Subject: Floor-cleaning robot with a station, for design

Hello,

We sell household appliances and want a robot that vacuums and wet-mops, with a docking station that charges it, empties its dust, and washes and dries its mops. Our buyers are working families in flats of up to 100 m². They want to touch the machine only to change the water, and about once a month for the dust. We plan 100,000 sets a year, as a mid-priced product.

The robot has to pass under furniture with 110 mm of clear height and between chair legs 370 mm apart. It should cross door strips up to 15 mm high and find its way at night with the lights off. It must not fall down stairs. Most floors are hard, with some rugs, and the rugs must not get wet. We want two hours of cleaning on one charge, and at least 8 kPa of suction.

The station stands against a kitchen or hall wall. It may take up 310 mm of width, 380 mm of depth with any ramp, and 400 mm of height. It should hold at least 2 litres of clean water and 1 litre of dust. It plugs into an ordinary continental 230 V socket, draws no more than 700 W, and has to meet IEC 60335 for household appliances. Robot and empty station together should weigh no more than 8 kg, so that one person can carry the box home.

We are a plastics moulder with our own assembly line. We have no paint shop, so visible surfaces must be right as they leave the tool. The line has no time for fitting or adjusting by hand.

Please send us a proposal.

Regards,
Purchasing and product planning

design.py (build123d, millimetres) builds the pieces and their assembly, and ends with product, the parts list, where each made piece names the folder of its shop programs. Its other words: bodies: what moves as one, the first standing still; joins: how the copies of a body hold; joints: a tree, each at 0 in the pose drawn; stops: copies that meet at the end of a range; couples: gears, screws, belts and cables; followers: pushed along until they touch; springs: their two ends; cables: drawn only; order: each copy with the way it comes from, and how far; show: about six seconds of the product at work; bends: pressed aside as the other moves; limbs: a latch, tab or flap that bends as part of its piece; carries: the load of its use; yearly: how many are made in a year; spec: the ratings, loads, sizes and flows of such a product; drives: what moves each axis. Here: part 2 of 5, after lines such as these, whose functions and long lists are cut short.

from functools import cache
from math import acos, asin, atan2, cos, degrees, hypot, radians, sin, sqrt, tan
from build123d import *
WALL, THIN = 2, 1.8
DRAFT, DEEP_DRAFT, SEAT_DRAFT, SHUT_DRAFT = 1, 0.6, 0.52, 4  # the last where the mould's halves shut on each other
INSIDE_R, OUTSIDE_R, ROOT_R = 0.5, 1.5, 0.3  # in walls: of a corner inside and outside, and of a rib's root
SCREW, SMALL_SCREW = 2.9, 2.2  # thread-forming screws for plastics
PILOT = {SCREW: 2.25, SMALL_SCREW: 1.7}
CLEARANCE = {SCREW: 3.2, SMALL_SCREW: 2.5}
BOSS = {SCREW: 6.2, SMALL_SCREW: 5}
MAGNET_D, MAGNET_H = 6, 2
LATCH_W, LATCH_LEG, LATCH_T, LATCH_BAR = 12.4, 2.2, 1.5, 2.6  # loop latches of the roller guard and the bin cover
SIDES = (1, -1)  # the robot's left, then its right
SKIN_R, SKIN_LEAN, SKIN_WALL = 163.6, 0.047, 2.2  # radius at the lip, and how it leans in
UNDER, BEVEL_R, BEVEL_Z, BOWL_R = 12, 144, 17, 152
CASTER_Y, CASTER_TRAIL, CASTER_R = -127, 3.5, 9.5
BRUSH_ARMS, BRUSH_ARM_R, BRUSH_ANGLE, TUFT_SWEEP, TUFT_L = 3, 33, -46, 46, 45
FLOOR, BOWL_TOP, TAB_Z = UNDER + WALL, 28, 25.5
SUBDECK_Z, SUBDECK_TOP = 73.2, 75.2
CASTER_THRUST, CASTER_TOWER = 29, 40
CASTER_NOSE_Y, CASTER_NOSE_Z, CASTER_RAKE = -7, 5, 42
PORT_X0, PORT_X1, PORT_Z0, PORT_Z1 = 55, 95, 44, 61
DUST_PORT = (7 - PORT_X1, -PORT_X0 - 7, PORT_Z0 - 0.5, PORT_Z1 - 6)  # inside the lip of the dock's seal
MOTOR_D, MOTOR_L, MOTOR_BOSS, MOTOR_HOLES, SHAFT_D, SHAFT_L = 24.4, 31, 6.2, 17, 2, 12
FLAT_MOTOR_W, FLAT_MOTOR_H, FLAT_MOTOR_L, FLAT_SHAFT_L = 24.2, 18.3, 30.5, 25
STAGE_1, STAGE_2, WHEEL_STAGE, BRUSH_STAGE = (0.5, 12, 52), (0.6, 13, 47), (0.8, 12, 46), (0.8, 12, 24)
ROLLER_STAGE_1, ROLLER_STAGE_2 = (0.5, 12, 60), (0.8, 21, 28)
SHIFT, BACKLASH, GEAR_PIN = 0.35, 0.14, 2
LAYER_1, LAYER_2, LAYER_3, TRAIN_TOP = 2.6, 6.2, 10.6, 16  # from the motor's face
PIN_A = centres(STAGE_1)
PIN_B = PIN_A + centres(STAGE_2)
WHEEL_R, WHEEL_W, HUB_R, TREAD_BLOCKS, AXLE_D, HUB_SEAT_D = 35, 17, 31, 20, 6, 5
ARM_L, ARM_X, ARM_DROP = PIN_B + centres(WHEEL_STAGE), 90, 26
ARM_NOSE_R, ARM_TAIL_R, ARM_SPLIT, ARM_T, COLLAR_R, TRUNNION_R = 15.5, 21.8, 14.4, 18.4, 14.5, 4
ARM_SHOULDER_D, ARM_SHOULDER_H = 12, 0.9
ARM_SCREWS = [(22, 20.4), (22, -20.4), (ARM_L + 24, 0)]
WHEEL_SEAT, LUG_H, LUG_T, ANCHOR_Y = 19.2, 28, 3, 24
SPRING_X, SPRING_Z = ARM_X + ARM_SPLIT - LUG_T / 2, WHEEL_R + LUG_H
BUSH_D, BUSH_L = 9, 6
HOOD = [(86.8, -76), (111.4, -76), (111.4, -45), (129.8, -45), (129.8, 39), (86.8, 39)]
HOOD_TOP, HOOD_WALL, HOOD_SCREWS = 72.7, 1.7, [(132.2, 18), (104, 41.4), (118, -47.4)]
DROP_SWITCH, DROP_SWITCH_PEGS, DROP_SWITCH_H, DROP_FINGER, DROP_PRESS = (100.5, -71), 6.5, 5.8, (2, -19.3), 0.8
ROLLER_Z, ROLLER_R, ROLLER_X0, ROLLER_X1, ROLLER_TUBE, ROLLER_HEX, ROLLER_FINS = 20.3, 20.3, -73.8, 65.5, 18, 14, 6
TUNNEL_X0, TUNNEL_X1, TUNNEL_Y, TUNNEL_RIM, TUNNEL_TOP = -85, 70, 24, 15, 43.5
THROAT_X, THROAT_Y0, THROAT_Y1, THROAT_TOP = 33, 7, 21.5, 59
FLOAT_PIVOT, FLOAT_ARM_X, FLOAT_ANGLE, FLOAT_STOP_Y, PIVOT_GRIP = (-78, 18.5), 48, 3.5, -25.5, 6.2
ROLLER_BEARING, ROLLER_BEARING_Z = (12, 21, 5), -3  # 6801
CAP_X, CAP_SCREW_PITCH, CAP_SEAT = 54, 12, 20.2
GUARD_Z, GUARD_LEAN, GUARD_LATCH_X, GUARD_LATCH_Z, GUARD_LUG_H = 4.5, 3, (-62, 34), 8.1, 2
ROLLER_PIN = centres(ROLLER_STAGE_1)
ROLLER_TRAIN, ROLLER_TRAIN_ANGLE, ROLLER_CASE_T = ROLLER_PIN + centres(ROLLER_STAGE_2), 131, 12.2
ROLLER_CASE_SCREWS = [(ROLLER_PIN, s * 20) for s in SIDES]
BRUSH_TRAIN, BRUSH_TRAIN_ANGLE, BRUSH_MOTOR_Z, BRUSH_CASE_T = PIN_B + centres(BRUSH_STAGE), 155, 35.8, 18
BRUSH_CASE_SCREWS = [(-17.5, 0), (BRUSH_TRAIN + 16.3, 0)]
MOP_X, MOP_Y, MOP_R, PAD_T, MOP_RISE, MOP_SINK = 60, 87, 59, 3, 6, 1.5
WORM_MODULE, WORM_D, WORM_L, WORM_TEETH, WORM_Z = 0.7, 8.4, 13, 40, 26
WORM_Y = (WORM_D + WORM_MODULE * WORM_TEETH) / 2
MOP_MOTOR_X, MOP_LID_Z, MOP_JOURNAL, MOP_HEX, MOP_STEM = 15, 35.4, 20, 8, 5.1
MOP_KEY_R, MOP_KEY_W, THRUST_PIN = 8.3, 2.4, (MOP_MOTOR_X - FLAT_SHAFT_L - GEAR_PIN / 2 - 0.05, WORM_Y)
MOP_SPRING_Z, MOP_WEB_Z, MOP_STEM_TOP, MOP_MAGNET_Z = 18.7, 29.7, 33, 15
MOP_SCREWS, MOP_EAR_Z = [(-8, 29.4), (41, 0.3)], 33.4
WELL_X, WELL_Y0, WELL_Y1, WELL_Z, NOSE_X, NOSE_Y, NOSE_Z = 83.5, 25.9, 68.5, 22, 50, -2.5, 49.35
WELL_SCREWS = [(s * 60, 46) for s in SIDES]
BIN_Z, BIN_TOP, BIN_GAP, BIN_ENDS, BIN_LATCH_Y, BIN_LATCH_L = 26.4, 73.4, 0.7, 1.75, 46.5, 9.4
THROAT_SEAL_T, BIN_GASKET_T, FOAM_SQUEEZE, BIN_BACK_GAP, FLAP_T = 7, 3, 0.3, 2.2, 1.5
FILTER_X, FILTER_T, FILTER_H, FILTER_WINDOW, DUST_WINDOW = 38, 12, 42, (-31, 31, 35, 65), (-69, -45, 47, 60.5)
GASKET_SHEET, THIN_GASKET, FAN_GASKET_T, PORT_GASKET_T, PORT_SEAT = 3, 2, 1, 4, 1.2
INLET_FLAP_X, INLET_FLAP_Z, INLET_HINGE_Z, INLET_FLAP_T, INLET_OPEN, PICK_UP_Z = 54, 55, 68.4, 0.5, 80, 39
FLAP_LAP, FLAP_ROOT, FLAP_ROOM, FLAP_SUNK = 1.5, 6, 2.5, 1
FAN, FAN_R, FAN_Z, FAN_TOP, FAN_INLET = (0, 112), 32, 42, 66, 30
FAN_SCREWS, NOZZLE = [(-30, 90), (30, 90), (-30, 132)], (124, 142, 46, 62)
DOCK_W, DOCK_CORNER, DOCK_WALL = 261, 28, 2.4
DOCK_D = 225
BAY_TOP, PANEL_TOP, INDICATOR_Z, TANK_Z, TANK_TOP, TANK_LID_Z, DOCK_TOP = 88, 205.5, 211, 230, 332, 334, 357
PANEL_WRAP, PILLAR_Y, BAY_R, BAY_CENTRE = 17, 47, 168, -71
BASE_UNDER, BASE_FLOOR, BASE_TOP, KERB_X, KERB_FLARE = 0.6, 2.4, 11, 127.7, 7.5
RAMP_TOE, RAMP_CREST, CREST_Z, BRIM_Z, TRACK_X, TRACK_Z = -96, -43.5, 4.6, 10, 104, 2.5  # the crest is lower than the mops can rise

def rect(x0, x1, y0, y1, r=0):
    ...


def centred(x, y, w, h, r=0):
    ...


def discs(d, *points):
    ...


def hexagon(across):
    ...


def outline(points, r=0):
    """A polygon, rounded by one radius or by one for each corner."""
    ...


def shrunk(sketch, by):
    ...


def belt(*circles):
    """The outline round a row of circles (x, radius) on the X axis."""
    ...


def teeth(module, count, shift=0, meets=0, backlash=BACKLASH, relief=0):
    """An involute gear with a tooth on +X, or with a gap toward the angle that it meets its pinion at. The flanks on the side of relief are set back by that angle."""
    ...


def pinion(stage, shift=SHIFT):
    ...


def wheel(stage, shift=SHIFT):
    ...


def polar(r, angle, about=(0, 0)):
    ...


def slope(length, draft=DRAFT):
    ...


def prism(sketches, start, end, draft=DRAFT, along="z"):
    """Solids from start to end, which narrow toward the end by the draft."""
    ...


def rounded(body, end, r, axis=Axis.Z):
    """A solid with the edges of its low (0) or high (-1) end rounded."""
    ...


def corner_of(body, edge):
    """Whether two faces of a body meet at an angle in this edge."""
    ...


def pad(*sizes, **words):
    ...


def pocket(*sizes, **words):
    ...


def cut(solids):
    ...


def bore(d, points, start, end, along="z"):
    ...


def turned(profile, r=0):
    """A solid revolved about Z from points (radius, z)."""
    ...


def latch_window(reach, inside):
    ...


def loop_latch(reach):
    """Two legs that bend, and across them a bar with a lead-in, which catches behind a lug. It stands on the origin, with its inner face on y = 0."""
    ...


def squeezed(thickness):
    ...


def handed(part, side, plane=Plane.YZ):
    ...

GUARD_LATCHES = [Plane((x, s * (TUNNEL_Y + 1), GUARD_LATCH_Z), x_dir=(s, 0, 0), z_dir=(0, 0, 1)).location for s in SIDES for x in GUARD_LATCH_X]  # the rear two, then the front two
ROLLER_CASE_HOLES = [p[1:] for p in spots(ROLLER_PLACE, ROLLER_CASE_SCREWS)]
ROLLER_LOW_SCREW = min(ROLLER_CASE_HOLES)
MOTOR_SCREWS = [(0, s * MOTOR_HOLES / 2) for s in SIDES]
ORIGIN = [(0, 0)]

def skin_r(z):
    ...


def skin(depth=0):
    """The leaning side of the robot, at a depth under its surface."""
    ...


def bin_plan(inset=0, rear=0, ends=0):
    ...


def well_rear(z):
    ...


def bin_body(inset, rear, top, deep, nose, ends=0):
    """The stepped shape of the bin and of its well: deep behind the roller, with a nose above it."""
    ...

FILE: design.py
def rounded_bin(wall, floor_r, nose_r):
    """The bin's outside, or with a wall its inside, rounded under the floor and under the nose."""
    inset = BIN_INSET + wall
    plan = bin_plan(inset, BIN_REAR, BIN_ENDS)
    deep = rect(wall - BIN_END_X, BIN_END_X - wall, WELL_Y0 + inset, WELL_Y1 - inset - BIN_REAR, 7 - inset)
    return rounded(prism(plan, BIN_TOP, BIN_NOSE + wall, DEEP_DRAFT)[0], 0, nose_r) + rounded(prism(deep, BIN_TOP, BIN_Z + wall, DEEP_DRAFT)[0], 0, floor_r)


def bin_front(z):
    return WELL_Y0 + BIN_INSET + slope(BIN_TOP - z, DEEP_DRAFT)


def flap_way(top=1):
    """The room that the emptying flap swings out through."""
    x0, x1, z0, z1 = DUST_WINDOW
    return x0 - FLAP_ROOM, x1 + FLAP_ROOM, z0 - FLAP_LAP - 0.6, z1 + top


def well_windows():
    return prism([rect(*FILTER_WINDOW, 2), rect(*flap_way(), 1.5)], WELL_Y1 + 1, WELL_Y1 - 4, 0, "y")


def bin_windows():
    """Filter window, dust window, and the sunk seat of the flap."""
    seat = prism(bin_flap_outline(0.3), WELL_Y1 + 1, FLAP_Y, 0, "y")
    return prism([rect(*FILTER_WINDOW, 2), rect(*DUST_WINDOW, 2)], WELL_Y1 + 1, BIN_BACK_Y - 2, 0, "y") + seat


def throat_opening():
    return rect(-THROAT_X - 1, THROAT_X + 1, THROAT_Y0 - 3.4, THROAT_Y1 + 0.8, 2)


@cache
def make_bin_well():
    with BuildPart() as part:
        add(bin_body(0, 0, SUBDECK_Z, WELL_Z, NOSE_Z))
        cut(bin_body(THIN, 0, SUBDECK_Z, WELL_Z + THIN, NOSE_Z + THIN))
        pad([centred(x, 46, 1.4, 26) for x in (-72, 0, 72)], WELL_Z + THIN, BIN_Z, 0)
        # Ribs with a lead-in wedge the bin back against its gasket
        floor, high = WELL_Z + THIN, BIN_TOP - 9
        wedge = outline([(WELL_Y0 + 1, floor), (bin_front(floor) - 0.03, floor), (bin_front(high) - 0.03, high), (WELL_Y0 + THIN, high + 6), (WELL_Y0 + 1, high + 6)])
        add([prism(wedge, -90, 90, 0, "x")[0] & p for p in prism([centred(s * 66, WELL_Y0, 2.2, 10) for s in SIDES], floor, BIN_TOP, SEAT_DRAFT)])
        cut(well_windows() + bore(CLEARANCE[SCREW], WELL_SCREWS, WELL_Z, WELL_Z + THIN))
        pocket(throat_opening(), NOSE_Z, NOSE_Z + THIN, 0)
        pocket([centred(x, WELL_Y0, LATCH_W + 3, 2.4) for x in GUARD_LATCH_X], WELL_Z, WELL_Z + 5)  # room for the guard's latches as the roller rises
    return part.part


BIN_INSET, BIN_REAR, BIN_NOSE = THIN + BIN_GAP, BIN_BACK_GAP - BIN_GAP, NOSE_Z + THIN + squeezed(THROAT_SEAL_T)
BIN_WALL = 1.6
BIN_BACK_Y = WELL_Y1 - BIN_INSET - BIN_REAR - BIN_WALL
FLAP_Y = well_rear(DUST_WINDOW[3]) - THIN - BIN_BACK_GAP - FLAP_SUNK
COVER_GASKET_W, COVER_GASKET_T = 4, 3
COVER_SKIRT = BIN_INSET + BIN_WALL + COVER_GASKET_W * 0.75
BIN_END_X, GUIDE_Y = WELL_X - BIN_INSET - BIN_ENDS, BIN_BACK_Y - FILTER_T - squeezed(THIN_GASKET) - 0.5
INLET_FLAP_Y, BAFFLE_Y = bin_front(INLET_FLAP_Z) + BIN_WALL, GUIDE_Y - 3.2
BIN_LATCHES = [Plane((s * (WELL_X - BIN_INSET - LATCH_T), BIN_LATCH_Y, BIN_TOP), x_dir=(0, s, 0), z_dir=(0, 0, -1)).location for s in SIDES]


@cache
def make_dust_bin():
    wall, back, front, floor, high = BIN_WALL, BIN_BACK_Y, GUIDE_Y, BIN_Z + BIN_WALL, BIN_TOP - COVER_GASKET_T - 0.3
    with BuildPart() as part:
        add(rounded_bin(0, OUTSIDE_R * wall, 1))  # the nose keeps its seat on the throat seal
        r, corner = INSIDE_R * wall, bin_front(BIN_NOSE)
        pad(outline([(corner - 2, BIN_NOSE), (corner, BIN_NOSE), (bin_front(BIN_NOSE - 2), BIN_NOSE - 2), (corner + 1, BIN_NOSE + 1)], (0, r, 0, 0)), BIN_INSET - NOSE_X, NOSE_X - BIN_INSET, 0, "x")
        # Lugs of the cover's latches
        pad([centred(s * BIN_END_X, BIN_LATCH_Y, 2, LATCH_W - 2 * LATCH_LEG - 0.8) for s in SIDES], BIN_TOP, BIN_TOP - BIN_LATCH_L + 0.05, SEAT_DRAFT)
        cut(rounded_bin(wall, INSIDE_R * wall, INSIDE_R * wall))
        # Guides that wedge the filter on its gasket, and a rib that closes the pick-up's side
        pad([outline([(s * x, y) for x, y in ((FILTER_X - 3, front - 2), (FILTER_X + 2.1, front - 2), (FILTER_X + 2.1, back + 0.8), (FILTER_X + 0.1, back + 0.8), (FILTER_X + 0.1, front), (FILTER_X - 3, front))]) for s in SIDES],
            floor, high, DEEP_DRAFT)
        pad(rect(1 - BIN_END_X, 6.4 - BIN_END_X, BAFFLE_Y + 1.2, BAFFLE_Y + 3), floor, BIN_TOP - 10, SEAT_DRAFT)
        pad(rect(*flap_way()[:2], back - 1.4, back + 0.6), floor, DUST_WINDOW[3] + FLAP_ROOT + 2, DEEP_DRAFT)
        cut(bin_windows())
        pocket(throat_opening(), BIN_NOSE, BIN_NOSE + wall, 0)
    return part.part


def cover_windows():
    return [latch_window(BIN_LATCH_L, 0.2).moved(place) for place in BIN_LATCHES]


@cache
def make_bin_cover():
    grips = [centred(s * 64.5, BIN_LATCH_Y, 16, 17, 5) for s in SIDES]
    with BuildPart() as part:
        pad(bin_plan(BIN_INSET, BIN_REAR), BIN_TOP, BIN_TOP + THIN, 0)
        pad(bin_plan(COVER_SKIRT, BIN_REAR, BIN_ENDS), BIN_TOP, BIN_TOP - COVER_GASKET_T, DEEP_DRAFT)
        pocket(bin_plan(COVER_SKIRT + 1.6, BIN_REAR, BIN_ENDS), BIN_TOP - COVER_GASKET_T, BIN_TOP, 0)
        add([loop_latch(BIN_LATCH_L).moved(place) for place in BIN_LATCHES])
        cut(cover_windows())
        # Rib of the inlet flap; a baffle before the dust window makes the dock draw from the bin's floor
        pad(rect(6.2 - NOSE_X, NOSE_X - 6.2, INLET_FLAP_Y - 1.5, INLET_FLAP_Y), BIN_TOP, INLET_HINGE_Z, SEAT_DRAFT)
        pad(rect(COVER_SKIRT + BIN_ENDS - WELL_X, 1 - FILTER_X, BAFFLE_Y - 0.9, BAFFLE_Y + 1), BIN_TOP, PICK_UP_Z, SEAT_DRAFT)
        pad([shrunk(g, -1.6) for g in grips], BIN_TOP, BIN_TOP - 9)
        pocket(grips, BIN_TOP + THIN, BIN_TOP - 7.4)
    return part.part


def flat(sketch, thickness):
    with BuildPart() as part:
        extrude(sketch, amount=thickness, dir=(0, 0, 1))
    return part.part


def throat_seal_outline():
    return rect(-THROAT_X - 5.5, THROAT_X + 5.5, 0, 27, 3) - rect(1 - THROAT_X, THROAT_X - 1, THROAT_Y0, THROAT_Y1 - 1.2, 2)


def bin_gasket_outline():
    return rect(DUST_WINDOW[0] - 7, FILTER_WINDOW[1] + 6, FILTER_WINDOW[2] - 5, FILTER_WINDOW[3] + 6, 2) - rect(*FILTER_WINDOW, 2) - rect(*flap_way(FLAP_ROOT + 0.5), 1.5)


def bin_flap_outline(grow=0):
    x0, x1, z0, z1 = DUST_WINDOW
    lap = FLAP_LAP + grow
    return rect(x0 - lap, x1 + lap, z0 - lap, z1 + FLAP_ROOT + grow, lap)


def make_cover_gasket():
    return flat(bin_plan(COVER_SKIRT - COVER_GASKET_W, BIN_REAR, BIN_ENDS) - bin_plan(COVER_SKIRT, BIN_REAR, BIN_ENDS), COVER_GASKET_T)


def make_throat_seal():
    return flat(throat_seal_outline(), THROAT_SEAL_T)


def make_bin_gasket():
    return flat(bin_gasket_outline(), BIN_GASKET_T)


def make_emptying_flap():
    return flat(bin_flap_outline(), FLAP_T)


def make_inlet_flap():
    """It hangs from the cover, and lies over the way from the nose until the suction lifts it."""
    return flat(rect(-INLET_FLAP_X, INLET_FLAP_X, INLET_FLAP_Z, BIN_TOP - COVER_GASKET_T - 0.2, 1.5) + rect(7.5 - NOSE_X, NOSE_X - 7.5, INLET_HINGE_Z, BIN_TOP - 0.2, 1), INLET_FLAP_T)


def window_frame(side, low, high):
    x0, x1, z0, z1 = FILTER_WINDOW
    return rect(x0 - side, x1 + side, z0 - low, z1 + high, 2) - rect(*FILTER_WINDOW, 2)


def make_filter_gasket():
    return flat(window_frame(6, 6, 4.5), THIN_GASKET)


def make_duct_window_gasket():
    return flat(window_frame(4.5, 5, 3.5), THIN_GASKET)


def make_duct_rim_gasket():
    return flat(fan_duct_plan(-1.2) - fan_duct_plan(WALL + 0.9), GASKET_SHEET)


def make_fan_gasket():
    return flat(discs(FAN_INLET + 12) - discs(FAN_INLET), FAN_GASKET_T)


def make_port_gasket():
    return flat(centred(0, 0, 38, 21.5, 4) - centred(0, 0, 27.5, 11.5, 1.5), PORT_GASKET_T)


DUCT_FOOT = FLOOR + squeezed(GASKET_SHEET)


def fan_duct_plan(inset=0):
    return rect(inset - 39.5, 39.5 - inset, well_rear(DUCT_FOOT) + squeezed(THIN_GASKET) + inset, 139 - inset, 4 - inset)


def fan_duct_window():
    return prism(rect(*FILTER_WINDOW, 2), WELL_Y1 - 3, WELL_Y1 + 4.5, 0, "y")


@cache
def make_fan_duct():
    def body(wall):
        step = outline([(79.4 - wall, FAN_Z - wall), (160, FAN_Z - wall), (160, 80), (78.8 - wall, 80)], (ROOT_R * WALL + wall, 0, 0, 0))
        hood = prism(fan_duct_plan(wall), DUCT_FOOT, 69 - wall, DEEP_DRAFT)[0] - prism(step, -50, 50, 0, "x")[0]
        # Outside, the round leaves room for the gasket's seat
        return hood.fillet(INSIDE_R * WALL if wall else 1.5, [e for e in hood.edges() if corner_of(hood, e) and e.center().Z > FAN_Z - WALL - 1])

    with BuildPart() as part:
        add(body(0))
        cut(body(WALL))
        pocket(discs(FAN_INLET + 12.6, FAN), FAN_Z, FAN_Z - squeezed(FAN_GASKET_T), 0)
        cut(fan_duct_window() + bore(FAN_INLET, [FAN], FAN_Z, FAN_Z - WALL) + bore(CLEARANCE[SCREW], FAN_SCREWS, FAN_Z, FAN_Z - WALL))
    return part.part


def middle(x0, x1, z0, z1):
    return (x0 + x1) / 2, (z0 + z1) / 2


# The dust duct runs straight from the well's window to the shell's port, and ends short of it by its gasket
(WINDOW_X, WINDOW_Z), (OUTLET_X, OUTLET_Z) = middle(*flap_way()), middle(*DUST_PORT)
DUCT_START, OUTLET = Vector(WINDOW_X, well_rear(WINDOW_Z), WINDOW_Z), Vector(OUTLET_X, sqrt((skin_r(OUTLET_Z) - SKIN_WALL - PORT_SEAT) ** 2 - OUTLET_X ** 2), OUTLET_Z)
DUCT_WAY, OUTWARD = (OUTLET - DUCT_START).normalized(), (Vector(OUTLET.X, OUTLET.Y).normalized() + (0, 0, SKIN_LEAN)).normalized()
DUCT_L = (OUTLET - DUCT_START).length - 0.75 * PORT_GASKET_T / DUCT_WAY.dot(OUTWARD)
DUCT_PLACE = Plane(DUCT_START, x_dir=Vector(0, 0, 1).cross(DUCT_WAY), z_dir=DUCT_WAY).location
PORT_GASKET_PLACE = Plane(DUCT_START + DUCT_WAY * DUCT_L, x_dir=Vector(0, 0, 1).cross(OUTWARD), z_dir=OUTWARD).location


def duct_ends():
    """All that lies before the well's back and beyond the gasket's seat, in the duct's coordinates."""
    well = Plane(DUCT_START, x_dir=(1, 0, 0), z_dir=(0, -1, slope(1, DEEP_DRAFT))).location
    return [prism(centred(0, 0, 200, 200), 0, 60, 0)[0].moved(DUCT_PLACE.inverse() * place) for place in (well, PORT_GASKET_PLACE)]


@cache
def make_dust_duct():
    def funnel(near, far, r):
        return Solid.make_loft([(Pos(0, 0, z) * centred(0, 0, *size, r)).face().outer_wire() for z, size in ((-6, near), (DUCT_L + 6, far))], ruled=True)

    with BuildPart() as part:
        add(funnel((31.8, 20.4), (30, 17), 3.2))
        cut(funnel((28.4, 17), (26.6, 11.2), 1.5))
        cut(duct_ends())
    return part.part


def exhaust_inlet():
    return prism(rect(*NOZZLE, 2), 40, 47, 0, "x")


@cache
def make_exhaust_duct():
    with BuildPart() as part:
        pad(rect(43, PORT_X1 + 2.5, PORT_Z0 - 2.3, 66, 3), 156, 118, DEEP_DRAFT, "y")
        pocket(rect(43 + THIN, PORT_X1 + 2.5 - THIN, PORT_Z0 - 2.3 + THIN, 66 - THIN, 1.2), 156, 118 + THIN, DEEP_DRAFT, "y")
        add(skin(SKIN_WALL + 0.2), mode=Mode.INTERSECT)
        cut(exhaust_inlet())
    return part.part


# Gears. Each lies along +Z from its motor's face, with the train along +X.


@cache
def make_motor_pinion():
    with BuildPart() as part:
        extrude(pinion(STAGE_1), amount=3.8, dir=(0, 0, 1))
        cut(bore(SHAFT_D - 0.04, ORIGIN, 0, 3.8))
    return part.part


def cluster(large, small, rim, z0, z1, z2):
    """A wheel from z0 to z1 and a pinion from there to z2, on a pin; the wheel is thinned to a web inside its rim."""
    with BuildPart() as part:
        pad(large, z0, z1, 0)
        pocket(discs(rim) - discs(5), z0, z0 + (z1 - z0) * 0.4, 0)
        pad(small, z1, z2, 0)
        cut(bore(GEAR_PIN + 0.12, ORIGIN, z0, z2))
    return part.part


@cache
def make_first_gear():
    return cluster(wheel(STAGE_1), pinion(STAGE_2), 21, LAYER_1, LAYER_2 - 0.6, LAYER_3 - 0.2)


@cache
def make_second_gear():
    return cluster(wheel(STAGE_2), pinion(WHEEL_STAGE), 22, LAYER_2, LAYER_3 - 0.6, TRAIN_TOP)


@cache
def make_axle_gear():
    with BuildPart() as part:
        pad(wheel(WHEEL_STAGE), LAYER_3, TRAIN_TOP - 0.2, 0)
        pocket(discs(29) - discs(11.6), LAYER_3, LAYER_3 + 2.8, 0)
        cut(bore(AXLE_D - 0.08, ORIGIN, LAYER_3, TRAIN_TOP))
    return part.part


# Wheel modules

AXLE_Z0, AXLE_COLLAR, AXLE_Z1, BUSH_SEATS = 2.4, LAYER_3 - 1.6, WHEEL_SEAT + WHEEL_W - 2, (LAYER_3 - 1.8 - BUSH_L, TRAIN_TOP)
PIN_Z, PIN_L, HUB_GRIP = 1.2, 16, 7.5


def arm_plan(inset=0):
    return belt((0, ARM_NOSE_R - inset), (ARM_L, ARM_TAIL_R - inset))


def motor_seat(face=THIN):
    cut(bore(MOTOR_BOSS + 0.1, ORIGIN, 0, face) + bore(2.7, MOTOR_SCREWS, 0, face))


@cache
def gear_case():
    axle = [(ARM_L, 0)]
    with BuildPart() as part:
        pad(arm_plan(), ARM_SPLIT, 0, DEEP_DRAFT)
        pad(discs(BOSS[SMALL_SCREW] + 0.3, *ARM_SCREWS), ARM_SPLIT, 6)
        pad(outline([(-3.5, 14), (6, 14), (3.5, LUG_H + 3.5), (-3.5, LUG_H + 3.5)], (0, 0, 3, 3)), ARM_SPLIT, ARM_SPLIT - LUG_T, 0)
        # Finger that presses the drop switch over the last degrees of the drop
        pad(outline([(1.5, -14), DROP_FINGER, (5, DROP_FINGER[1]), (7, -14.5)]), ARM_SPLIT, ARM_SPLIT - 6)
        pocket(arm_plan(1.6), ARM_SPLIT, THIN, DEEP_DRAFT)
        pocket(discs(PILOT[SMALL_SCREW] + 0.05, *ARM_SCREWS), ARM_SPLIT, 7.3, SEAT_DRAFT)
        cut(bore(2.5, [(0, LUG_H)], ARM_SPLIT, 0))
        # Collar round the motor: the arm's inner trunnion
        pad(discs(2 * COLLAR_R + 0.1), 0, -6, DEEP_DRAFT)
        pocket(discs(MOTOR_D + 1), -6, 0)
        motor_seat()
        # Seats of the gear pins and of the axle's bush
        pad(discs(5, (PIN_A, 0)), THIN, LAYER_1 - 0.2)
        pad(discs(5.4, (PIN_B, 0)), THIN, LAYER_2 - 0.2)
        pad(discs(BUSH_D + 4, *axle), THIN, BUSH_SEATS[0] + BUSH_L)
        cut(bore(GEAR_PIN + 0.02, [(PIN_A, 0), (PIN_B, 0)], PIN_Z - 0.1, LAYER_2) + bore(AXLE_D + 1, axle, THIN, LAYER_3))
        pocket(discs(BUSH_D, *axle), BUSH_SEATS[0] + BUSH_L, BUSH_SEATS[0], SEAT_DRAFT)
    return part.part


def make_gear_case_left():
    return gear_case()


def make_gear_case_right():
    return handed(gear_case(), -1, Plane.XZ)


@cache
def make_gear_cover():
    axle, ceiling = [(ARM_L, 0)], ARM_T - THIN
    with BuildPart() as part:
        pad(arm_plan(), ARM_SPLIT, ARM_T, DEEP_DRAFT)
        pad(discs(BOSS[SMALL_SCREW] + 0.6, *ARM_SCREWS), ARM_SPLIT, ARM_SPLIT + THIN, 0)
        pad(discs(2 * TRUNNION_R + 0.1), ARM_T, ARM_T + 5, DEEP_DRAFT)
        # The trunnion's shoulder takes the arm's side thrust and keeps the tyre off its housing
        pad(discs(ARM_SHOULDER_D), ARM_T, ARM_T + ARM_SHOULDER_H)
        pad(discs(BUSH_D + 4, *axle), ARM_T, BUSH_SEATS[1] + BUSH_L + 1.2)
        pocket(arm_plan(1.6), ARM_SPLIT, ceiling, DEEP_DRAFT)
        pad(discs(5.4, (PIN_A, 0)), ceiling, LAYER_3)
        pad([discs(5, (PIN_B, 0)), discs(BUSH_D + 3, *axle)], ceiling, TRAIN_TOP + 0.2)
        pocket(discs(4.4), ceiling, ARM_T + 3.4)
        cut(bore(GEAR_PIN + 0.02, [(PIN_A, 0), (PIN_B, 0)], LAYER_3, PIN_Z + PIN_L + 0.1) + bore(AXLE_D + 1, axle, TRAIN_TOP, 30))
        pocket(discs(BUSH_D, *axle), BUSH_SEATS[1], BUSH_SEATS[1] + BUSH_L, SEAT_DRAFT)
        cut(bore(CLEARANCE[SMALL_SCREW], ARM_SCREWS, ARM_SPLIT, ARM_SPLIT + THIN))
        pocket(discs(4.7, *ARM_SCREWS), ARM_SPLIT + THIN, ARM_T + 1, -DRAFT)
    return part.part


AXLE_PROFILE = [(0, AXLE_Z0), (AXLE_D / 2 - 0.4, AXLE_Z0), (AXLE_D / 2, AXLE_Z0 + 0.4), (AXLE_D / 2, AXLE_COLLAR), (4.3, AXLE_COLLAR), (4.3, LAYER_3), (AXLE_D / 2, LAYER_3),
                (AXLE_D / 2, AXLE_Z1 - HUB_GRIP - 0.5), (HUB_SEAT_D / 2, AXLE_Z1 - HUB_GRIP), (HUB_SEAT_D / 2, AXLE_Z1 - 0.5), (HUB_SEAT_D / 2 - 0.5, AXLE_Z1), (0, AXLE_Z1)]  # the hub's knurl passes the bush


@cache
def make_axle():
    with BuildPart() as part:
        add(turned(AXLE_PROFILE))
    return part.part


@cache
def make_wheel_hub():
    top, nave = WHEEL_W, BUSH_SEATS[1] + BUSH_L + 1.5 - WHEEL_SEAT
    with BuildPart() as part:
        pad(discs(2 * HUB_R), 0, top, DEEP_DRAFT)
        pocket(discs(2 * HUB_R - 4.4), 0, top - WALL)
        pad(discs(HUB_SEAT_D + 5.6), top - WALL, nave)
        pad([Rot(0, 0, 60 * k) * rect(5, HUB_R - 2, -0.75, 0.75) for k in range(6)], top - WALL, 8)
        pocket(discs(AXLE_D + 0.4), nave, top - WALL - HUB_GRIP)
        cut(bore(HUB_SEAT_D - 0.08, ORIGIN, nave, top - WALL))
    return part.part


@cache
def make_tyre():
    with BuildPart() as part:
        add(turned([(HUB_R, 0), (WHEEL_R, 0), (WHEEL_R, WHEEL_W), (HUB_R - slope(WHEEL_W, DEEP_DRAFT), WHEEL_W)], (0, 1, 1, 0)))
        # Two staggered rows of tread blocks
        for row, edge in enumerate((-1, WHEEL_W + 1)):
            pocket([Rot(0, 0, 360 / TREAD_BLOCKS * (k + row / 2 + 0.25)) * centred(WHEEL_R, 0, 3.4, 3.2) for k in range(TREAD_BLOCKS)], edge, WHEEL_W / 2 + (row - 0.5))
    return part.part


def hood_body(inset=0):
    plan = outline(HOOD, (3.5, 3.5, 1, 3.5, 3.5, 3.5))
    return rounded(prism(shrunk(plan, inset) if inset else plan, FLOOR, HOOD_TOP - inset, DEEP_DRAFT)[0], -1, OUTSIDE_R * HOOD_WALL - inset)


def arch(y, z, r, foot):
    """A notch with a round top, that widens toward its foot."""
    flare = slope(z - foot)
    return outline([(y - r - flare, foot), (y + r + flare, foot), (y + r, z), (y - r, z)]) + discs(2 * r, (y, z))


def spring_window():
    """The spring's rear eye is hooked over its bar through this."""
    return prism(rect(SPRING_X - 2.75, SPRING_X + 2.75, ANCHOR_Y - 10, ANCHOR_Y + 8), HOOD_TOP + 1, SPRING_Z, DEEP_DRAFT)[0]


@cache
def wheel_housing():
    roof = HOOD_TOP - HOOD_WALL
    with BuildPart() as part:
        add(hood_body())
        pad(discs(BOSS[SCREW] + 0.3, *HOOD_SCREWS), FLOOR, FLOOR + 10)
        cut(hood_body(HOOD_WALL))
        cut(bore(PILOT[SCREW], HOOD_SCREWS, FLOOR, FLOOR + 8.7))
        pocket(arch(-ARM_L, WHEEL_R, COLLAR_R + 0.2, FLOOR - 1), 85, 91, 0, "x")
        pocket(arch(-ARM_L, WHEEL_R, TRUNNION_R + 0.15, FLOOR - 1), 107, 113, 0, "x")
        # Upper stop of the arm, the spring's bar between two cheeks, notch of the drop switch's leads
        pad(rect(88.4, 97, -1.1, 1.1), roof, WHEEL_R + ARM_TAIL_R - 0.08)
        pad([rect(SPRING_X + s * 2.5, SPRING_X + s * 4.3, ANCHOR_Y - 2, HOOD[-1][1] - 1.5) for s in SIDES], roof, SPRING_Z - 3.5, DEEP_DRAFT)
        cut(spring_window())
        add(bore(3.6, [(ANCHOR_Y, SPRING_Z)], SPRING_X - 3, SPRING_X + 3, "x"))
        pocket(arch(DROP_SWITCH[0], FLOOR + 1.5, 4, FLOOR - 1), HOOD[0][1] - 1, HOOD[0][1] + 3, 0, "y")
    return part.part


def make_wheel_housing_left():
    return wheel_housing()


def make_wheel_housing_right():
    return handed(wheel_housing(), -1)


# Caster


def caster_holes(side):
    at = [(CASTER_TRAIL, CASTER_R)]
    return bore(2.46, at, 0, side * 10.4, "x") + bore(3, at, side * 10.4, side * 18, "x")

def under_caster_nose(wall=0):
    """The room under the raked nose, or under the inside of its wall."""
    toe = (CASTER_NOSE_Y - 0.6, CASTER_NOSE_Z + wall / cos(radians(CASTER_RAKE)))
    tip = polar(20, 180 - CASTER_RAKE, toe)
    return prism(outline([toe, tip, (tip[0], 0), (toe[0], 0)]), -20, 20, 0, "x")[0]


@cache
def make_caster_fork():
    nose = prism(rect(-20, 20, -20, CASTER_NOSE_Y), CASTER_NOSE_Z, 21, -DRAFT)[0]
    with BuildSketch() as hollow:
        add(discs(26.4) & rect(-20, 20, -20, CASTER_NOSE_Y - 1.4))
        fillet(hollow.vertices(), 0.6)
    with BuildPart() as part:
        add(turned([(0, CASTER_THRUST), (4.4, CASTER_THRUST), (4.5, 22), (13.5, 22), (16.1, 19), (16.3, 13), (14.3, CASTER_NOSE_Z), (13.6, CASTER_NOSE_Z), (13.4, 18.4), (12, 20), (0, 20)]))
        add([p & bore(28, ORIGIN, 7, 21)[0] for p in prism([centred(s * 8.7, 0, 3, 26) for s in SIDES], 21, 7)])  # cheeks
        # A raked nose, cored from above, lifts the fork on to a threshold until the roller takes over
        add(nose & bore(28, ORIGIN, CASTER_NOSE_Z, 21)[0])
        cut([bore(34, ORIGIN, CASTER_NOSE_Z, 7)[0] - nose, under_caster_nose(), prism(hollow.sketch, 22, 7)[0] - under_caster_nose(WALL)])
        cut(caster_holes(1) + caster_holes(-1) + bore(3.92, ORIGIN, CASTER_THRUST, 21.2))
    return part.part


@cache
def make_caster_roller():
    with BuildPart() as part:
        Sphere(CASTER_R)
        Box(20, 20, 14, mode=Mode.INTERSECT)
        for s in SIDES:
            cut(turned([(3, s * 7), (5.6, s * 7), (5.4, s * 1), (3.15, s * 1)]))
        cut(bore(2.7, ORIGIN, -7, 7))
    return part.part


STEM_L = CASTER_TOWER + 0.2 - 21.4
STEM_PROFILE = [(0, -STEM_L), (1.6, -STEM_L), (2, 0.4 - STEM_L), (2, 0), (3.5, 0), (3.5, 1.1), (3.1, 1.5), (0, 1.5)]


@cache
def make_caster_stem():
    with BuildPart() as part:
        add(turned(STEM_PROFILE))
    return part.part


# Side brush and its drive

BRUSH_HUB_Z, BRUSH_HUB_TOP, BRUSH_SQUARE = 6.6, UNDER - 0.25, 5.4


def brush_plan(inset=0):
    return belt((0, 13.8 - inset), (PIN_B, 17 - inset), (BRUSH_TRAIN, 12.6 - inset))


def brush_ears():
    return rect(BRUSH_CASE_SCREWS[0][0] - 3.6, BRUSH_CASE_SCREWS[1][0] + 3.6, -3.6, 3.6, 3.2)


@cache
def make_brush_case():
    out, floor = [(BRUSH_TRAIN, 0)], TRAIN_TOP + 0.3
    with BuildPart() as part:
        pad(brush_plan(), THIN, BRUSH_CASE_T, DEEP_DRAFT)
        pad(brush_ears(), THIN, 2 * THIN, 0)
        pad(discs(11.6, *out), BRUSH_CASE_T, BRUSH_MOTOR_Z - UNDER)
        pad(discs(5, (PIN_A, 0), (PIN_B, 0)), BRUSH_CASE_T, BRUSH_CASE_T + 0.6)
        pocket(brush_plan(1.5), THIN, floor, DEEP_DRAFT)
        pad(discs(5.4, (PIN_A, 0)), floor, LAYER_3)
        pad(discs(11, *out), floor, TRAIN_TOP - 0.2)
        cut(bore(GEAR_PIN + 0.02, [(PIN_A, 0), (PIN_B, 0)], LAYER_3, PIN_Z + PIN_L + 0.1) + bore(CLEARANCE[SCREW], BRUSH_CASE_SCREWS, THIN, 2 * THIN))
        pocket(discs(8.4, *out), TRAIN_TOP - 0.2, BRUSH_MOTOR_Z - UNDER, 0.55)
    return part.part


@cache
def make_brush_motor_plate():
    with BuildPart() as part:
        pad([brush_plan(), brush_ears()], 0, THIN, 0)
        pad(discs(5, (PIN_A, 0)), THIN, LAYER_1 - 0.2)
        pad(discs(5.4, (PIN_B, 0)), THIN, LAYER_2 - 0.2)
        motor_seat()
        cut(bore(GEAR_PIN + 0.02, [(PIN_A, 0), (PIN_B, 0)], PIN_Z - 0.1, LAYER_2) + bore(CLEARANCE[SCREW], BRUSH_CASE_SCREWS, 0, THIN))
    return part.part


@cache
def make_brush_gear():
    shoulder, end = BRUSH_MOTOR_Z - BRUSH_HUB_TOP, BRUSH_MOTOR_Z - BRUSH_HUB_Z - 1.6
    with BuildPart() as part:
        pad(wheel(BRUSH_STAGE), LAYER_3 + 0.3, TRAIN_TOP - 0.4, 0)
        pad(discs(8.1), TRAIN_TOP - 0.4, shoulder, 0.55)
        pad(Rot(0, 0, BRUSH_TRAIN_ANGLE - BRUSH_ANGLE) * centred(0, 0, BRUSH_SQUARE, BRUSH_SQUARE, 0.6), shoulder, end, 0)
        pocket(discs(13), LAYER_3, LAYER_3 + 2.6, 0)
        pocket(discs(4), LAYER_3, end - 8)
        cut(bore(PILOT[SMALL_SCREW], ORIGIN, end, end - 6.8))
    return part.part


TUFT_ROOT_Z = 5.2


@cache
def make_side_brush():
    with BuildPart() as part:
        add(turned([(0, BRUSH_HUB_Z), (7, BRUSH_HUB_Z), (11, 9.2), (10.8, BRUSH_HUB_TOP), (0, BRUSH_HUB_TOP)]))
        # Drooping arms, each with a seat for its tuft
        droop = outline([(8, 8), (15, 7.6), (24, 4.2), (BRUSH_ARM_R + 3, 3), (BRUSH_ARM_R + 3, TUFT_ROOT_Z + 1.8), (24, 7), (15, 9.8), (8, 10.6)])
        arm = prism(droop, -2.6, 2.6, 0, "y")[0]
        with PolarLocations(0, BRUSH_ARMS):
            add(arm)
            cut(tuft_body())
        pocket(centred(0, 0, BRUSH_SQUARE - 0.05, BRUSH_SQUARE - 0.05, 0.6), BRUSH_HUB_TOP, BRUSH_HUB_Z + 1.6, 0)  # grips the square, so no drag reaches the screw
        cut(bore(CLEARANCE[SMALL_SCREW], ORIGIN, BRUSH_HUB_Z, BRUSH_HUB_TOP))
    return part.part


@cache
def tuft_body():
    """A bundle of bristles that trails from its arm, bends down to the floor and spreads there."""
    rows = [(-2, TUFT_ROOT_Z, 1.5, 1.1), (3, TUFT_ROOT_Z - 0.4, 1.6, 1.2), (11, 2.9, 2, 1.4), (21, 1.6, 2.6, 1.3), (32, 1.2, 3.8, 1), (TUFT_L, 1.1, 5.4, 0.7)]
    sections = [Wire([Edge.make_ellipse(w, h, Plane((x, 0, z), x_dir=(0, 1, 0), z_dir=(1, 0, 0)))]) for x, z, w, h in rows]
    return Solid.make_loft(sections).moved(Pos(BRUSH_ARM_R, 0) * Rot(0, 0, -TUFT_SWEEP))


def make_bristle_tuft():
    with BuildPart() as part:
        add(tuft_body())
    return part.part


# Roller unit

IDLE_BUSH_X, DRIVE_SQUARE, ROLLER_BOSS = ROLLER_X0 - BUSH_L - 0.3, 6, ROLLER_BEARING[1] + 3.4
GUARD_REACH = TUNNEL_RIM + GUARD_LUG_H - GUARD_LATCH_Z


def tunnel_body(wall=0):
    y, top, lean = TUNNEL_Y - wall, TUNNEL_TOP - wall, slope(TUNNEL_TOP - TUNNEL_RIM)
    section = outline([(-y, TUNNEL_RIM), (y, TUNNEL_RIM), (y - lean, top), (lean - y, top)], (0, 0, 5 - wall, 21.8 - wall))
    ends = outline([(TUNNEL_X0 + wall, TUNNEL_RIM), (TUNNEL_X1 - wall, TUNNEL_RIM), (TUNNEL_X1 - wall - (lean if wall else 0), 44), (TUNNEL_X0 + wall + lean, 44)])
    return prism(section, -90, 90, 0, "x")[0] & prism(ends, -30, 30, 0, "y")[0]


def pivot_hole(side):
    return bore(2.96, [FLOAT_PIVOT], side * (FLOAT_ARM_X + 1.2 - PIVOT_GRIP), side * (FLOAT_ARM_X + 2), "x")


def roller_end_holes():
    return prism(arch(0, ROLLER_Z, ROLLER_BOSS / 2 + 0.1, TUNNEL_RIM), TUNNEL_X1, TUNNEL_X1 - 3, 0, "x") + bore(PILOT[SMALL_SCREW], ROLLER_CASE_HOLES, TUNNEL_X1, TUNNEL_X1 - 6.8, "x")


@cache
def make_roller_housing():
    with BuildPart() as part:
        add(tunnel_body())
        pad(rect(-THROAT_X, THROAT_X, THROAT_Y0, THROAT_Y1, 2), TUNNEL_TOP - 2, THROAT_TOP, DEEP_DRAFT)
        pad([rect(s * FLOAT_ARM_X - 1.6, s * FLOAT_ARM_X + 1.6, FLOAT_PIVOT[0] - 4, 1 - TUNNEL_Y) for s in SIDES], TUNNEL_RIM, 22)
        pad([rect(s * (FLOAT_ARM_X + 1.6 - PIVOT_GRIP), s * (FLOAT_ARM_X + 1.6), FLOAT_PIVOT[0] - 4, FLOAT_PIVOT[0] + 3.5) for s in SIDES], TUNNEL_RIM, 22)
        # Lugs of the guard's latches
        pad([centred(x, s * (TUNNEL_Y + 0.35), LATCH_W - 2 * LATCH_LEG - 0.8, 2.7) for x in GUARD_LATCH_X for s in SIDES], TUNNEL_RIM, TUNNEL_RIM + GUARD_LUG_H - 0.05, 0)
        for y, z in ROLLER_CASE_HOLES:
            foot = TUNNEL_RIM if z < 30 else TUNNEL_TOP - 2
            pad(outline([(y - 2.7, foot), (y + (6 if z < 30 else 2.7), foot), (y + (6 if z < 30 else 2.5), z + 2.5), (y - 2.5, z + 2.5)]), TUNNEL_X1, TUNNEL_X1 - 8, 0, "x")
        cut(tunnel_body(THIN))
        pocket(rect(1.5 - THROAT_X, THROAT_X - 1.5, THROAT_Y0 + 1.5, THROAT_Y1 - 1.5, 1), TUNNEL_TOP - 6, THROAT_TOP + 1, DEEP_DRAFT)
        pocket(rect(TUNNEL_X1 - 6.5, TUNNEL_X1 - 1.5, ROLLER_LOW_SCREW[0] - 1.3, -TUNNEL_Y - 0.2), TUNNEL_RIM, ROLLER_LOW_SCREW[1] - 2.3)
        # Cradle of the idle bush
        cradle = prism([rect(TUNNEL_X0 + 1, IDLE_BUSH_X + BUSH_L - 0.3, s * 4.4, s * 6.6) for s in SIDES], TUNNEL_TOP, TUNNEL_RIM, DEEP_DRAFT)
        cradle += prism(rect(TUNNEL_X0 + 1, IDLE_BUSH_X + BUSH_L - 0.3, -1, 1), TUNNEL_TOP, ROLLER_Z + BUSH_D / 2 + 0.05, DEEP_DRAFT)
        add([rib & tunnel_body(1) for rib in cradle])
        cut(roller_end_holes() + pivot_hole(1) + pivot_hole(-1))
    return part.part


def guard_body(inset=0):
    return prism(rect(TUNNEL_X0 + inset, TUNNEL_X1 - 0.3 - inset, inset - TUNNEL_Y, TUNNEL_Y - inset, 2.5 - inset), TUNNEL_RIM, GUARD_Z + inset, GUARD_LEAN)[0]


@cache
def make_roller_guard():
    rim, inner, outer = TUNNEL_RIM - GUARD_LATCH_Z, LATCH_W / 2 - LATCH_LEG, LATCH_W / 2 + 1.8
    root = outline([(-2, -1.6), (LATCH_T, -1.6), (LATCH_T, 0), (-0.8, 0), (-0.9, rim), (-2, rim)])
    with BuildPart() as part:
        add(guard_body())
        # Four latches. The rear two are hooked on first; the front two let go when their tabs are pinched.
        with Locations(*GUARD_LATCHES):
            add([loop_latch(GUARD_REACH)] + [p for s in SIDES for p in prism(root, s * inner, s * outer, 0, "x")])
        with Locations(*GUARD_LATCHES[2:]):
            add(prism(rect(-2.9, 2.9, 1, 4.3), GUARD_REACH, GUARD_REACH + 1.8, 0) + prism(rect(-2.9, 2.9, 2.8, 4.3), GUARD_REACH, 0, DEEP_DRAFT))
        cut(guard_body(1.6))
        # A saddle holds up the idle bush, and stands between the ribs of its cradle
        pad(centred(IDLE_BUSH_X + BUSH_L / 2, 0, 2, BUSH_D + 0.4), GUARD_Z + 1, ROLLER_Z - 3, DEEP_DRAFT)
        cut(bore(BUSH_D + 0.1, [(0, ROLLER_Z)], IDLE_BUSH_X, IDLE_BUSH_X + BUSH_L, "x") + bore(ROLLER_BOSS + 0.3, [(0, ROLLER_Z)], TUNNEL_X1, TUNNEL_X1 - 4.3, "x"))
        pocket(rect(ROLLER_X0 + 0.5, ROLLER_X1 - 0.5, -17, 17, 3), GUARD_Z, GUARD_Z + 1.6, 0)
    return part.part


def make_squeegee():
    """A strip behind the roller, that shuts the gap to the floor; it is measured down from the guard's rim."""
    notches = [centred(x, 5, LATCH_W + 4, 2 * (TUNNEL_RIM - GUARD_LATCH_Z - 3), 1) for x in GUARD_LATCH_X]
    return flat(rect(ROLLER_X0, ROLLER_X1 - 0.5, 5, TUNNEL_RIM - 0.03, 0.5) - notches, 1)


@cache
def make_pivot_cap():
    with BuildPart() as part:
        pad(centred(0, 0, 7, CAP_SCREW_PITCH + 6, 2.5), 0, THIN, 0)
        cut(bore(CLEARANCE[SMALL_SCREW], [(0, s * CAP_SCREW_PITCH / 2) for s in SIDES], 0, THIN))
    return part.part


ROLLER_L = ROLLER_X1 - ROLLER_X0 - 3  # between the flanges of its two ends


@cache
def make_roller_tube():
    with BuildPart() as part:
        with BuildSketch():
            Circle(ROLLER_TUBE / 2)
            add(hexagon(ROLLER_HEX), mode=Mode.SUBTRACT)
        extrude(amount=ROLLER_L)
    return part.part


@cache
def make_roller_sleeve():
    """Its fins trail, and form a V that sweeps dirt to the throat; one of them is always on the floor."""
    pitch, tip = 360 / ROLLER_FINS, polar(ROLLER_R, -11)
    fin = outline([(10.5, -1.6), polar(ROLLER_R - 0.1, -14), tip, (10.5, 0.8)]).face().moved(Pos(0, 0, ROLLER_L / 2))
    halves = [Solid.extrude_linear_with_rotation(fin, (0, 0, ROLLER_L / 2), (0, 0, s * ROLLER_L / 2), s * pitch) for s in SIDES]
    with BuildPart() as part:
        pad(discs(ROLLER_TUBE + 5), 0, ROLLER_L, 0)
        with PolarLocations(0, ROLLER_FINS):
            add(halves)
        cut(bore(ROLLER_TUBE, ORIGIN, 0, ROLLER_L))
    return part.part


def roller_end():
    """A flange that keeps hair from the bearing, and a plug for the tube."""
    pad(discs(27), 0, 1.5, 0)
    pad(hexagon(ROLLER_HEX + 0.06), 0, -8, 0)
    pocket(discs(ROLLER_HEX - 3), -8, 0)


@cache
def make_roller_drive_end():
    with BuildPart() as part:
        roller_end()
        pad(centred(0, 0, DRIVE_SQUARE, DRIVE_SQUARE, 0.8), 1.5, 9, 3)  # tapered, so that the roller tips out
        pocket(discs(2.8), 0, 7.4)
    return part.part


STUB_END = ROLLER_X0 + 1.5 - IDLE_BUSH_X + 0.2


@cache
def make_roller_idle_end():
    """A screw and washer on its stub keep the bush, so that it comes out with the roller."""
    with BuildPart() as part:
        roller_end()
        pad(discs(AXLE_D - 0.05), 1.5, STUB_END, 0)
        cut(bore(PILOT[SMALL_SCREW], ORIGIN, 0, STUB_END))
    return part.part


def roller_case_plan(inset=0):
    return belt((0, 13.8 - inset), (ROLLER_PIN, 17.7 - inset), (ROLLER_TRAIN, 14.3 - inset))


@cache
def make_roller_gear_case():
    out = [(ROLLER_TRAIN, 0)]
    with BuildPart() as part:
        pad(roller_case_plan(), ROLLER_CASE_T, 0, DEEP_DRAFT)
        pad(discs(5.6, *ROLLER_CASE_SCREWS), ROLLER_CASE_T, 0, DEEP_DRAFT)
        pad(discs(ROLLER_BOSS, *out), 0, ROLLER_BEARING_Z - 1)
        pocket(roller_case_plan(1.5), ROLLER_CASE_T, THIN, DEEP_DRAFT)
        pad(discs(5, (ROLLER_PIN, 0)), THIN, THIN + 0.4)
        motor_seat()
        cut(bore(GEAR_PIN + 0.02, [(ROLLER_PIN, 0)], 0.95, 3))
        cut(bore(ROLLER_BEARING[1] - 0.04, out, THIN, ROLLER_BEARING_Z) + bore(ROLLER_BEARING[1] - 3, out, 0, ROLLER_BEARING_Z - 1))
        pocket(discs(CLEARANCE[SMALL_SCREW] + 0.1, *ROLLER_CASE_SCREWS), ROLLER_CASE_T, 0, SEAT_DRAFT)
    return part.part


@cache
def make_roller_gear_cover():
    top = ROLLER_CASE_T
    with BuildPart() as part:
        pad([roller_case_plan(), discs(5.6, *ROLLER_CASE_SCREWS)], top, top + THIN, 0)
        pad(discs(5, (ROLLER_PIN, 0)), top, 11.3)
        pad(discs(7.2, (ROLLER_TRAIN, 0)), top, 7.7)
        pocket(discs(4.2, (ROLLER_TRAIN, 0)), 7.7, top, SEAT_DRAFT)
        cut(bore(GEAR_PIN + 0.02, [(ROLLER_PIN, 0)], 11, 13.05) + bore(CLEARANCE[SMALL_SCREW], ROLLER_CASE_SCREWS, top, top + THIN))
    return part.part


@cache
def make_roller_cluster_gear():
    with BuildPart() as part:
        pad(wheel(ROLLER_STAGE_1), 8.1, 11.1, 0)
        pad(pinion(ROLLER_STAGE_2, 0), 8.1, THIN + 0.6, 0)
        pocket(discs(25) - discs(5), 11.1, 10, 0)
        pocket(discs(10.6) - discs(5), THIN + 0.6, 7.6, 0)
        cut(bore(GEAR_PIN + 0.12, ORIGIN, 0, 12))
    return part.part


@cache
def make_roller_gear():
    """It runs in a sealed ball bearing on one side of its teeth, and on a spigot on the other."""
    inside, shoulder = ROLLER_BEARING[0], ROLLER_BEARING_Z + ROLLER_BEARING[2]
    with BuildPart() as part:
        pad(wheel(ROLLER_STAGE_2, 0), THIN + 0.6, 7.5, 0)
        pad(discs(inside + 2), THIN + 0.6, shoulder, 0)
        pad(discs(inside + 0.03), shoulder, ROLLER_BEARING_Z - 0.8, 0)
        pad(discs(4), 7.5, 11.5, SEAT_DRAFT)
        pocket(centred(0, 0, DRIVE_SQUARE + 0.4, DRIVE_SQUARE + 0.4, 0.6), ROLLER_BEARING_Z - 0.8, 5, DEEP_DRAFT)
        pocket(discs(16.5) - discs(11), 7.5, 5, 0)
    return part.part


# Mop drives. The disc's axis is Z, and the motor lies along +X.

MOP_MOTOR_END = MOP_MOTOR_X + FLAT_MOTOR_L


def mop_plan(inset=0):
    ring, half = 17.4 - inset, FLAT_MOTOR_W / 2 + 2.1 - inset
    return outline([(-ring, -ring), (ring, -ring), (ring, WORM_Y - half), (MOP_MOTOR_END + 2.3 - inset, WORM_Y - half), (MOP_MOTOR_END + 2.3 - inset, WORM_Y + half), (10 + inset, WORM_Y + half),
                    (10 + inset, WORM_Y + 7.5 - inset), (-ring, WORM_Y + 7.5 - inset)], (ring - 0.1, ring - 0.1, 0.5 + inset, 2.5 - inset, 2.5 - inset, 2.5 - inset, 0.5 + inset, 6 - inset))


def mop_ears():
    return [centred(x, y + (2 if y < WORM_Y else -2), 7, 11, 3) for x, y in MOP_SCREWS]


def mop_case_body(inset=0):
    return prism(mop_plan(inset), MOP_LID_Z, FLOOR + inset, DEEP_DRAFT)[0]


@cache
def mop_case():
    floor = FLOOR + 1.6
    with BuildPart() as part:
        add(mop_case_body())
        pad(mop_ears(), MOP_LID_Z, MOP_EAR_Z, 0)
        cut(mop_case_body(1.6))
        # Bearing of the wheel, bulkhead and bed of the motor, outer bearing of its shaft
        pad(discs(MOP_JOURNAL + 4), floor, WORM_Z - 2.7)
        pocket(discs(MOP_JOURNAL + 0.45), WORM_Z - 2.7, FLOOR, DEEP_DRAFT)
        pad(rect(MOP_MOTOR_X - THIN, MOP_MOTOR_X + 0.15, 10, WORM_Y + 13.2), floor, WORM_Z + 4, DEEP_DRAFT)
        pad([centred(x, WORM_Y, 1.5, 14) for x in (MOP_MOTOR_X + 5, MOP_MOTOR_END - 5)], floor, WORM_Z - FLAT_MOTOR_H / 2, 0)
        pad(rect(-10, -7.6, WORM_Y - 3, WORM_Y + 6.4), floor, WORM_Z + 3, DEEP_DRAFT)
        # A steel pin takes the worm's thrust at the tip of the shaft. The case is packed with grease.
        pad(discs(5.2, THRUST_PIN), floor, WORM_Z + 3, DEEP_DRAFT)
        cut(bore(GEAR_PIN - 0.04, [THRUST_PIN], WORM_Z + 3, WORM_Z - 9))
        for r, x0, x1 in ((MOTOR_BOSS / 2 + 0.05, MOP_MOTOR_X - 3, MOP_MOTOR_X + 1), (SHAFT_D / 2 + 0.08, -11, -7)):
            pocket(slot_up(WORM_Y, WORM_Z, r, MOP_LID_Z + 1), x0, x1, 0, "x")
        pocket(slot_up(WORM_Y, WORM_Z + 2, 3.5, MOP_LID_Z + 1), MOP_MOTOR_END, MOP_MOTOR_END + 4, 0, "x")
        cut(bore(CLEARANCE[SCREW], MOP_SCREWS, MOP_LID_Z, MOP_EAR_Z))
    return part.part


def slot_up(y, z, r, top):
    """A notch with a round bottom, that widens toward its top."""
    flare = slope(top - z)
    return outline([(y - r, z), (y + r, z), (y + r + flare, top), (y - r - flare, top)]) + discs(2 * r, (y, z))


@cache
def mop_lid():
    with BuildPart() as part:
        pad([mop_plan(), *mop_ears()], MOP_LID_Z, MOP_LID_Z + THIN, 0)
        pad(discs(MOP_JOURNAL + 4), MOP_LID_Z, WORM_Z + 2.7)
        pad([centred(x, WORM_Y, 1.5, 14) for x in (MOP_MOTOR_X + 5, MOP_MOTOR_END - 5)], MOP_LID_Z, WORM_Z + FLAT_MOTOR_H / 2, 0)
        pocket(discs(MOP_JOURNAL + 0.45), WORM_Z + 2.7, MOP_LID_Z + THIN, DEEP_DRAFT)
        cut(bore(CLEARANCE[SCREW], MOP_SCREWS, MOP_LID_Z, MOP_LID_Z + THIN))
    return part.part


def make_mop_case_left():
    return mop_case()


def make_mop_case_right():
    return handed(mop_case(), -1, Plane.XZ)


def make_mop_lid_left():
    return mop_lid()


def make_mop_lid_right():
    return handed(mop_lid(), -1, Plane.XZ)


WORM_LEAD, WORM_DEPTH = 3.1416 * WORM_MODULE, 2.2 * WORM_MODULE
WORM_OD, WORM_ROOT_W = WORM_D + 2 * WORM_MODULE, 0.5


@cache
def make_worm():
    """One start, right-handed, with a gap on +X at its middle."""
    root, over = WORM_OD / 2 - WORM_DEPTH, WORM_OD / 2 + 0.2
    flank = WORM_ROOT_W / 2 + slope(over - root, 20)
    groove = Plane.XZ * outline([(root, -WORM_ROOT_W / 2), (over, -flank), (over, flank), (root, WORM_ROOT_W / 2)]).face()
    turn = Solid.sweep(groove, Wire([Edge.make_helix(WORM_LEAD, WORM_LEAD, root)]), is_frenet=True)
    with BuildPart() as part:
        Cylinder(WORM_OD / 2, WORM_L, rotation=(0, 0, 45))
        for k in range(-4, 4):
            cut(turn.moved(Pos(0, 0, k * WORM_LEAD)))
        cut(bore(SHAFT_D, ORIGIN, -WORM_L, WORM_L))
    return part.part


def mop_keys(play=0):
    """The spindle's section. Its keys lie far out, so that it still slides under the pad's drag."""
    return discs(12.4 + 2 * play) + [Rot(0, 0, a) * centred(0, 0, 2 * (MOP_KEY_R + play), MOP_KEY_W + 2 * play, 0.4) for a in (0, 90)]


@cache
def make_mop_wheel():
    """From their middle the flanks fall away at the worm's lead angle, so the thread passes and the mould opens straight."""
    face = 5
    twist = degrees(face / WORM_D / WORM_TEETH)
    sections = [Pos(0, 0, WORM_Z + k * face / 2) * teeth(WORM_MODULE, WORM_TEETH, backlash=0.3, relief=-k * twist) for k in (-1, 0, 1)]
    with BuildPart() as part:
        loft(sections, ruled=True)
        pad(discs(MOP_JOURNAL + 0.1), WORM_Z - face / 2, FLOOR + 0.3, DEEP_DRAFT)
        pad(discs(MOP_JOURNAL + 0.1), WORM_Z + face / 2, MOP_LID_Z + 1, DEEP_DRAFT)
        pocket(mop_keys(0.25), FLOOR, MOP_WEB_Z, DEEP_DRAFT)
        pocket(discs(MOP_JOURNAL - 4.4), MOP_LID_Z + 1, MOP_STEM_TOP - MOP_SINK)
        cut(bore(MOP_STEM + 0.3, ORIGIN, MOP_WEB_Z, MOP_STEM_TOP))
    return part.part


@cache
def make_mop_spindle():
    with BuildPart() as part:
        pad(mop_keys(), 7, MOP_SPRING_Z, DEEP_DRAFT)
        pad(discs(7.4), MOP_SPRING_Z, MOP_WEB_Z - MOP_RISE)
        pad(discs(MOP_STEM + 0.1), MOP_WEB_Z - MOP_RISE, MOP_STEM_TOP, DEEP_DRAFT)
        pocket(hexagon(MOP_HEX + 0.25), 7, MOP_MAGNET_Z, DEEP_DRAFT)
        cut(bore(MAGNET_D + 0.1, ORIGIN, MOP_MAGNET_Z, MOP_MAGNET_Z + MAGNET_H) + bore(3.6, ORIGIN, MOP_MAGNET_Z, MOP_WEB_Z - MOP_RISE - 1.5) + bore(PILOT[SCREW], ORIGIN, MOP_STEM_TOP, MOP_STEM_TOP - 9))
    return part.part


MOP_KEEPER_Z = MOP_MAGNET_Z - 1.83


@cache
def make_mop_disc():
    plate, top = PAD_T + THIN, UNDER - MOP_RISE - 0.3
    with BuildPart() as part:
        pad(discs(2 * MOP_R - 4), PAD_T, top)
        pocket(discs(2 * MOP_R - 7), top, plate, 0)
        pad([Rot(0, 0, 60 * k) * rect(3, MOP_R - 3, -0.7, 0.7) for k in range(6)], plate, top, 0)
        pad(hexagon(MOP_HEX + 0.05), plate, MOP_KEEPER_Z, DEEP_DRAFT)
        cut(bore(PILOT[SMALL_SCREW], ORIGIN, MOP_KEEPER_Z, plate) + bore(16, [polar(36, 30 + 60 * k) for k in range(6)], PAD_T, plate))
    return part.part


def mop_pad_outline():
    return discs(2 * MOP_R) - discs(24)


def make_mop_pad():
    return flat(mop_pad_outline(), PAD_T)


# Dock. Its origin lies on the floor, under the middle of its front.


def tower_plan(inset=0):
    return rect(inset - DOCK_W / 2, DOCK_W / 2 - inset, inset, DOCK_D - inset, DOCK_CORNER - inset)


def tower_inset(z):
    return slope(z - BASE_TOP, DEEP_DRAFT)


def tower_body(inset=0):
    return prism(tower_plan(inset), BASE_TOP, TANK_Z - inset, DEEP_DRAFT)[0]


def bay(r, z0=0, z1=100):
    """The round of the parked robot, at a radius."""
    return bore(2 * r, [(0, BAY_CENTRE)], z0, z1)[0]


def base_plan(inset=0, front=RAMP_TOE):
    """It flares toward the toe, so that its kerbs steer the wheels in."""
    x, corner = DOCK_W / 2 - inset, DOCK_CORNER - inset
    half = [(x + KERB_FLARE, front), (x + KERB_FLARE, RAMP_TOE + 5), (x, BAY_CENTRE), (x, DOCK_D - inset)]
    return outline(half + [(-u, v) for u, v in half[::-1]], (2, 10, 20, corner, corner, 20, 10, 2))


def ramp():
    """All that lies over the ramp and the two wheel tracks, between the kerbs."""
    toe, top = (RAMP_TOE - 1, BASE_UNDER + 0.8), [(RAMP_CREST - 3.5, CREST_Z), (RAMP_CREST + 1, CREST_Z), (RAMP_CREST + 1, BASE_TOP + 1), (RAMP_TOE - 1, BASE_TOP + 1)]
    # A ridge on each track keeps the parked robot against the contacts and the seal
    ridge = [(BAY_CENTRE - 11, TRACK_Z), (BAY_CENTRE - 7.5, TRACK_Z + 0.6), (BAY_CENTRE - 6.5, TRACK_Z + 0.6), (BAY_CENTRE - 6.2, TRACK_Z), (BAY_CENTRE + 11, TRACK_Z)]
    over = prism(outline([toe, *top]), -TRACK_X, TRACK_X, 0, "x") + [p for s in SIDES for p in prism(outline([toe, *ridge, *top]), s * TRACK_X, s * 140, 0, "x")]
    between = prism(base_plan(DOCK_W / 2 - KERB_X, RAMP_TOE - 5), BASE_TOP + 1, 0)[0]
    return [p & between for p in over]
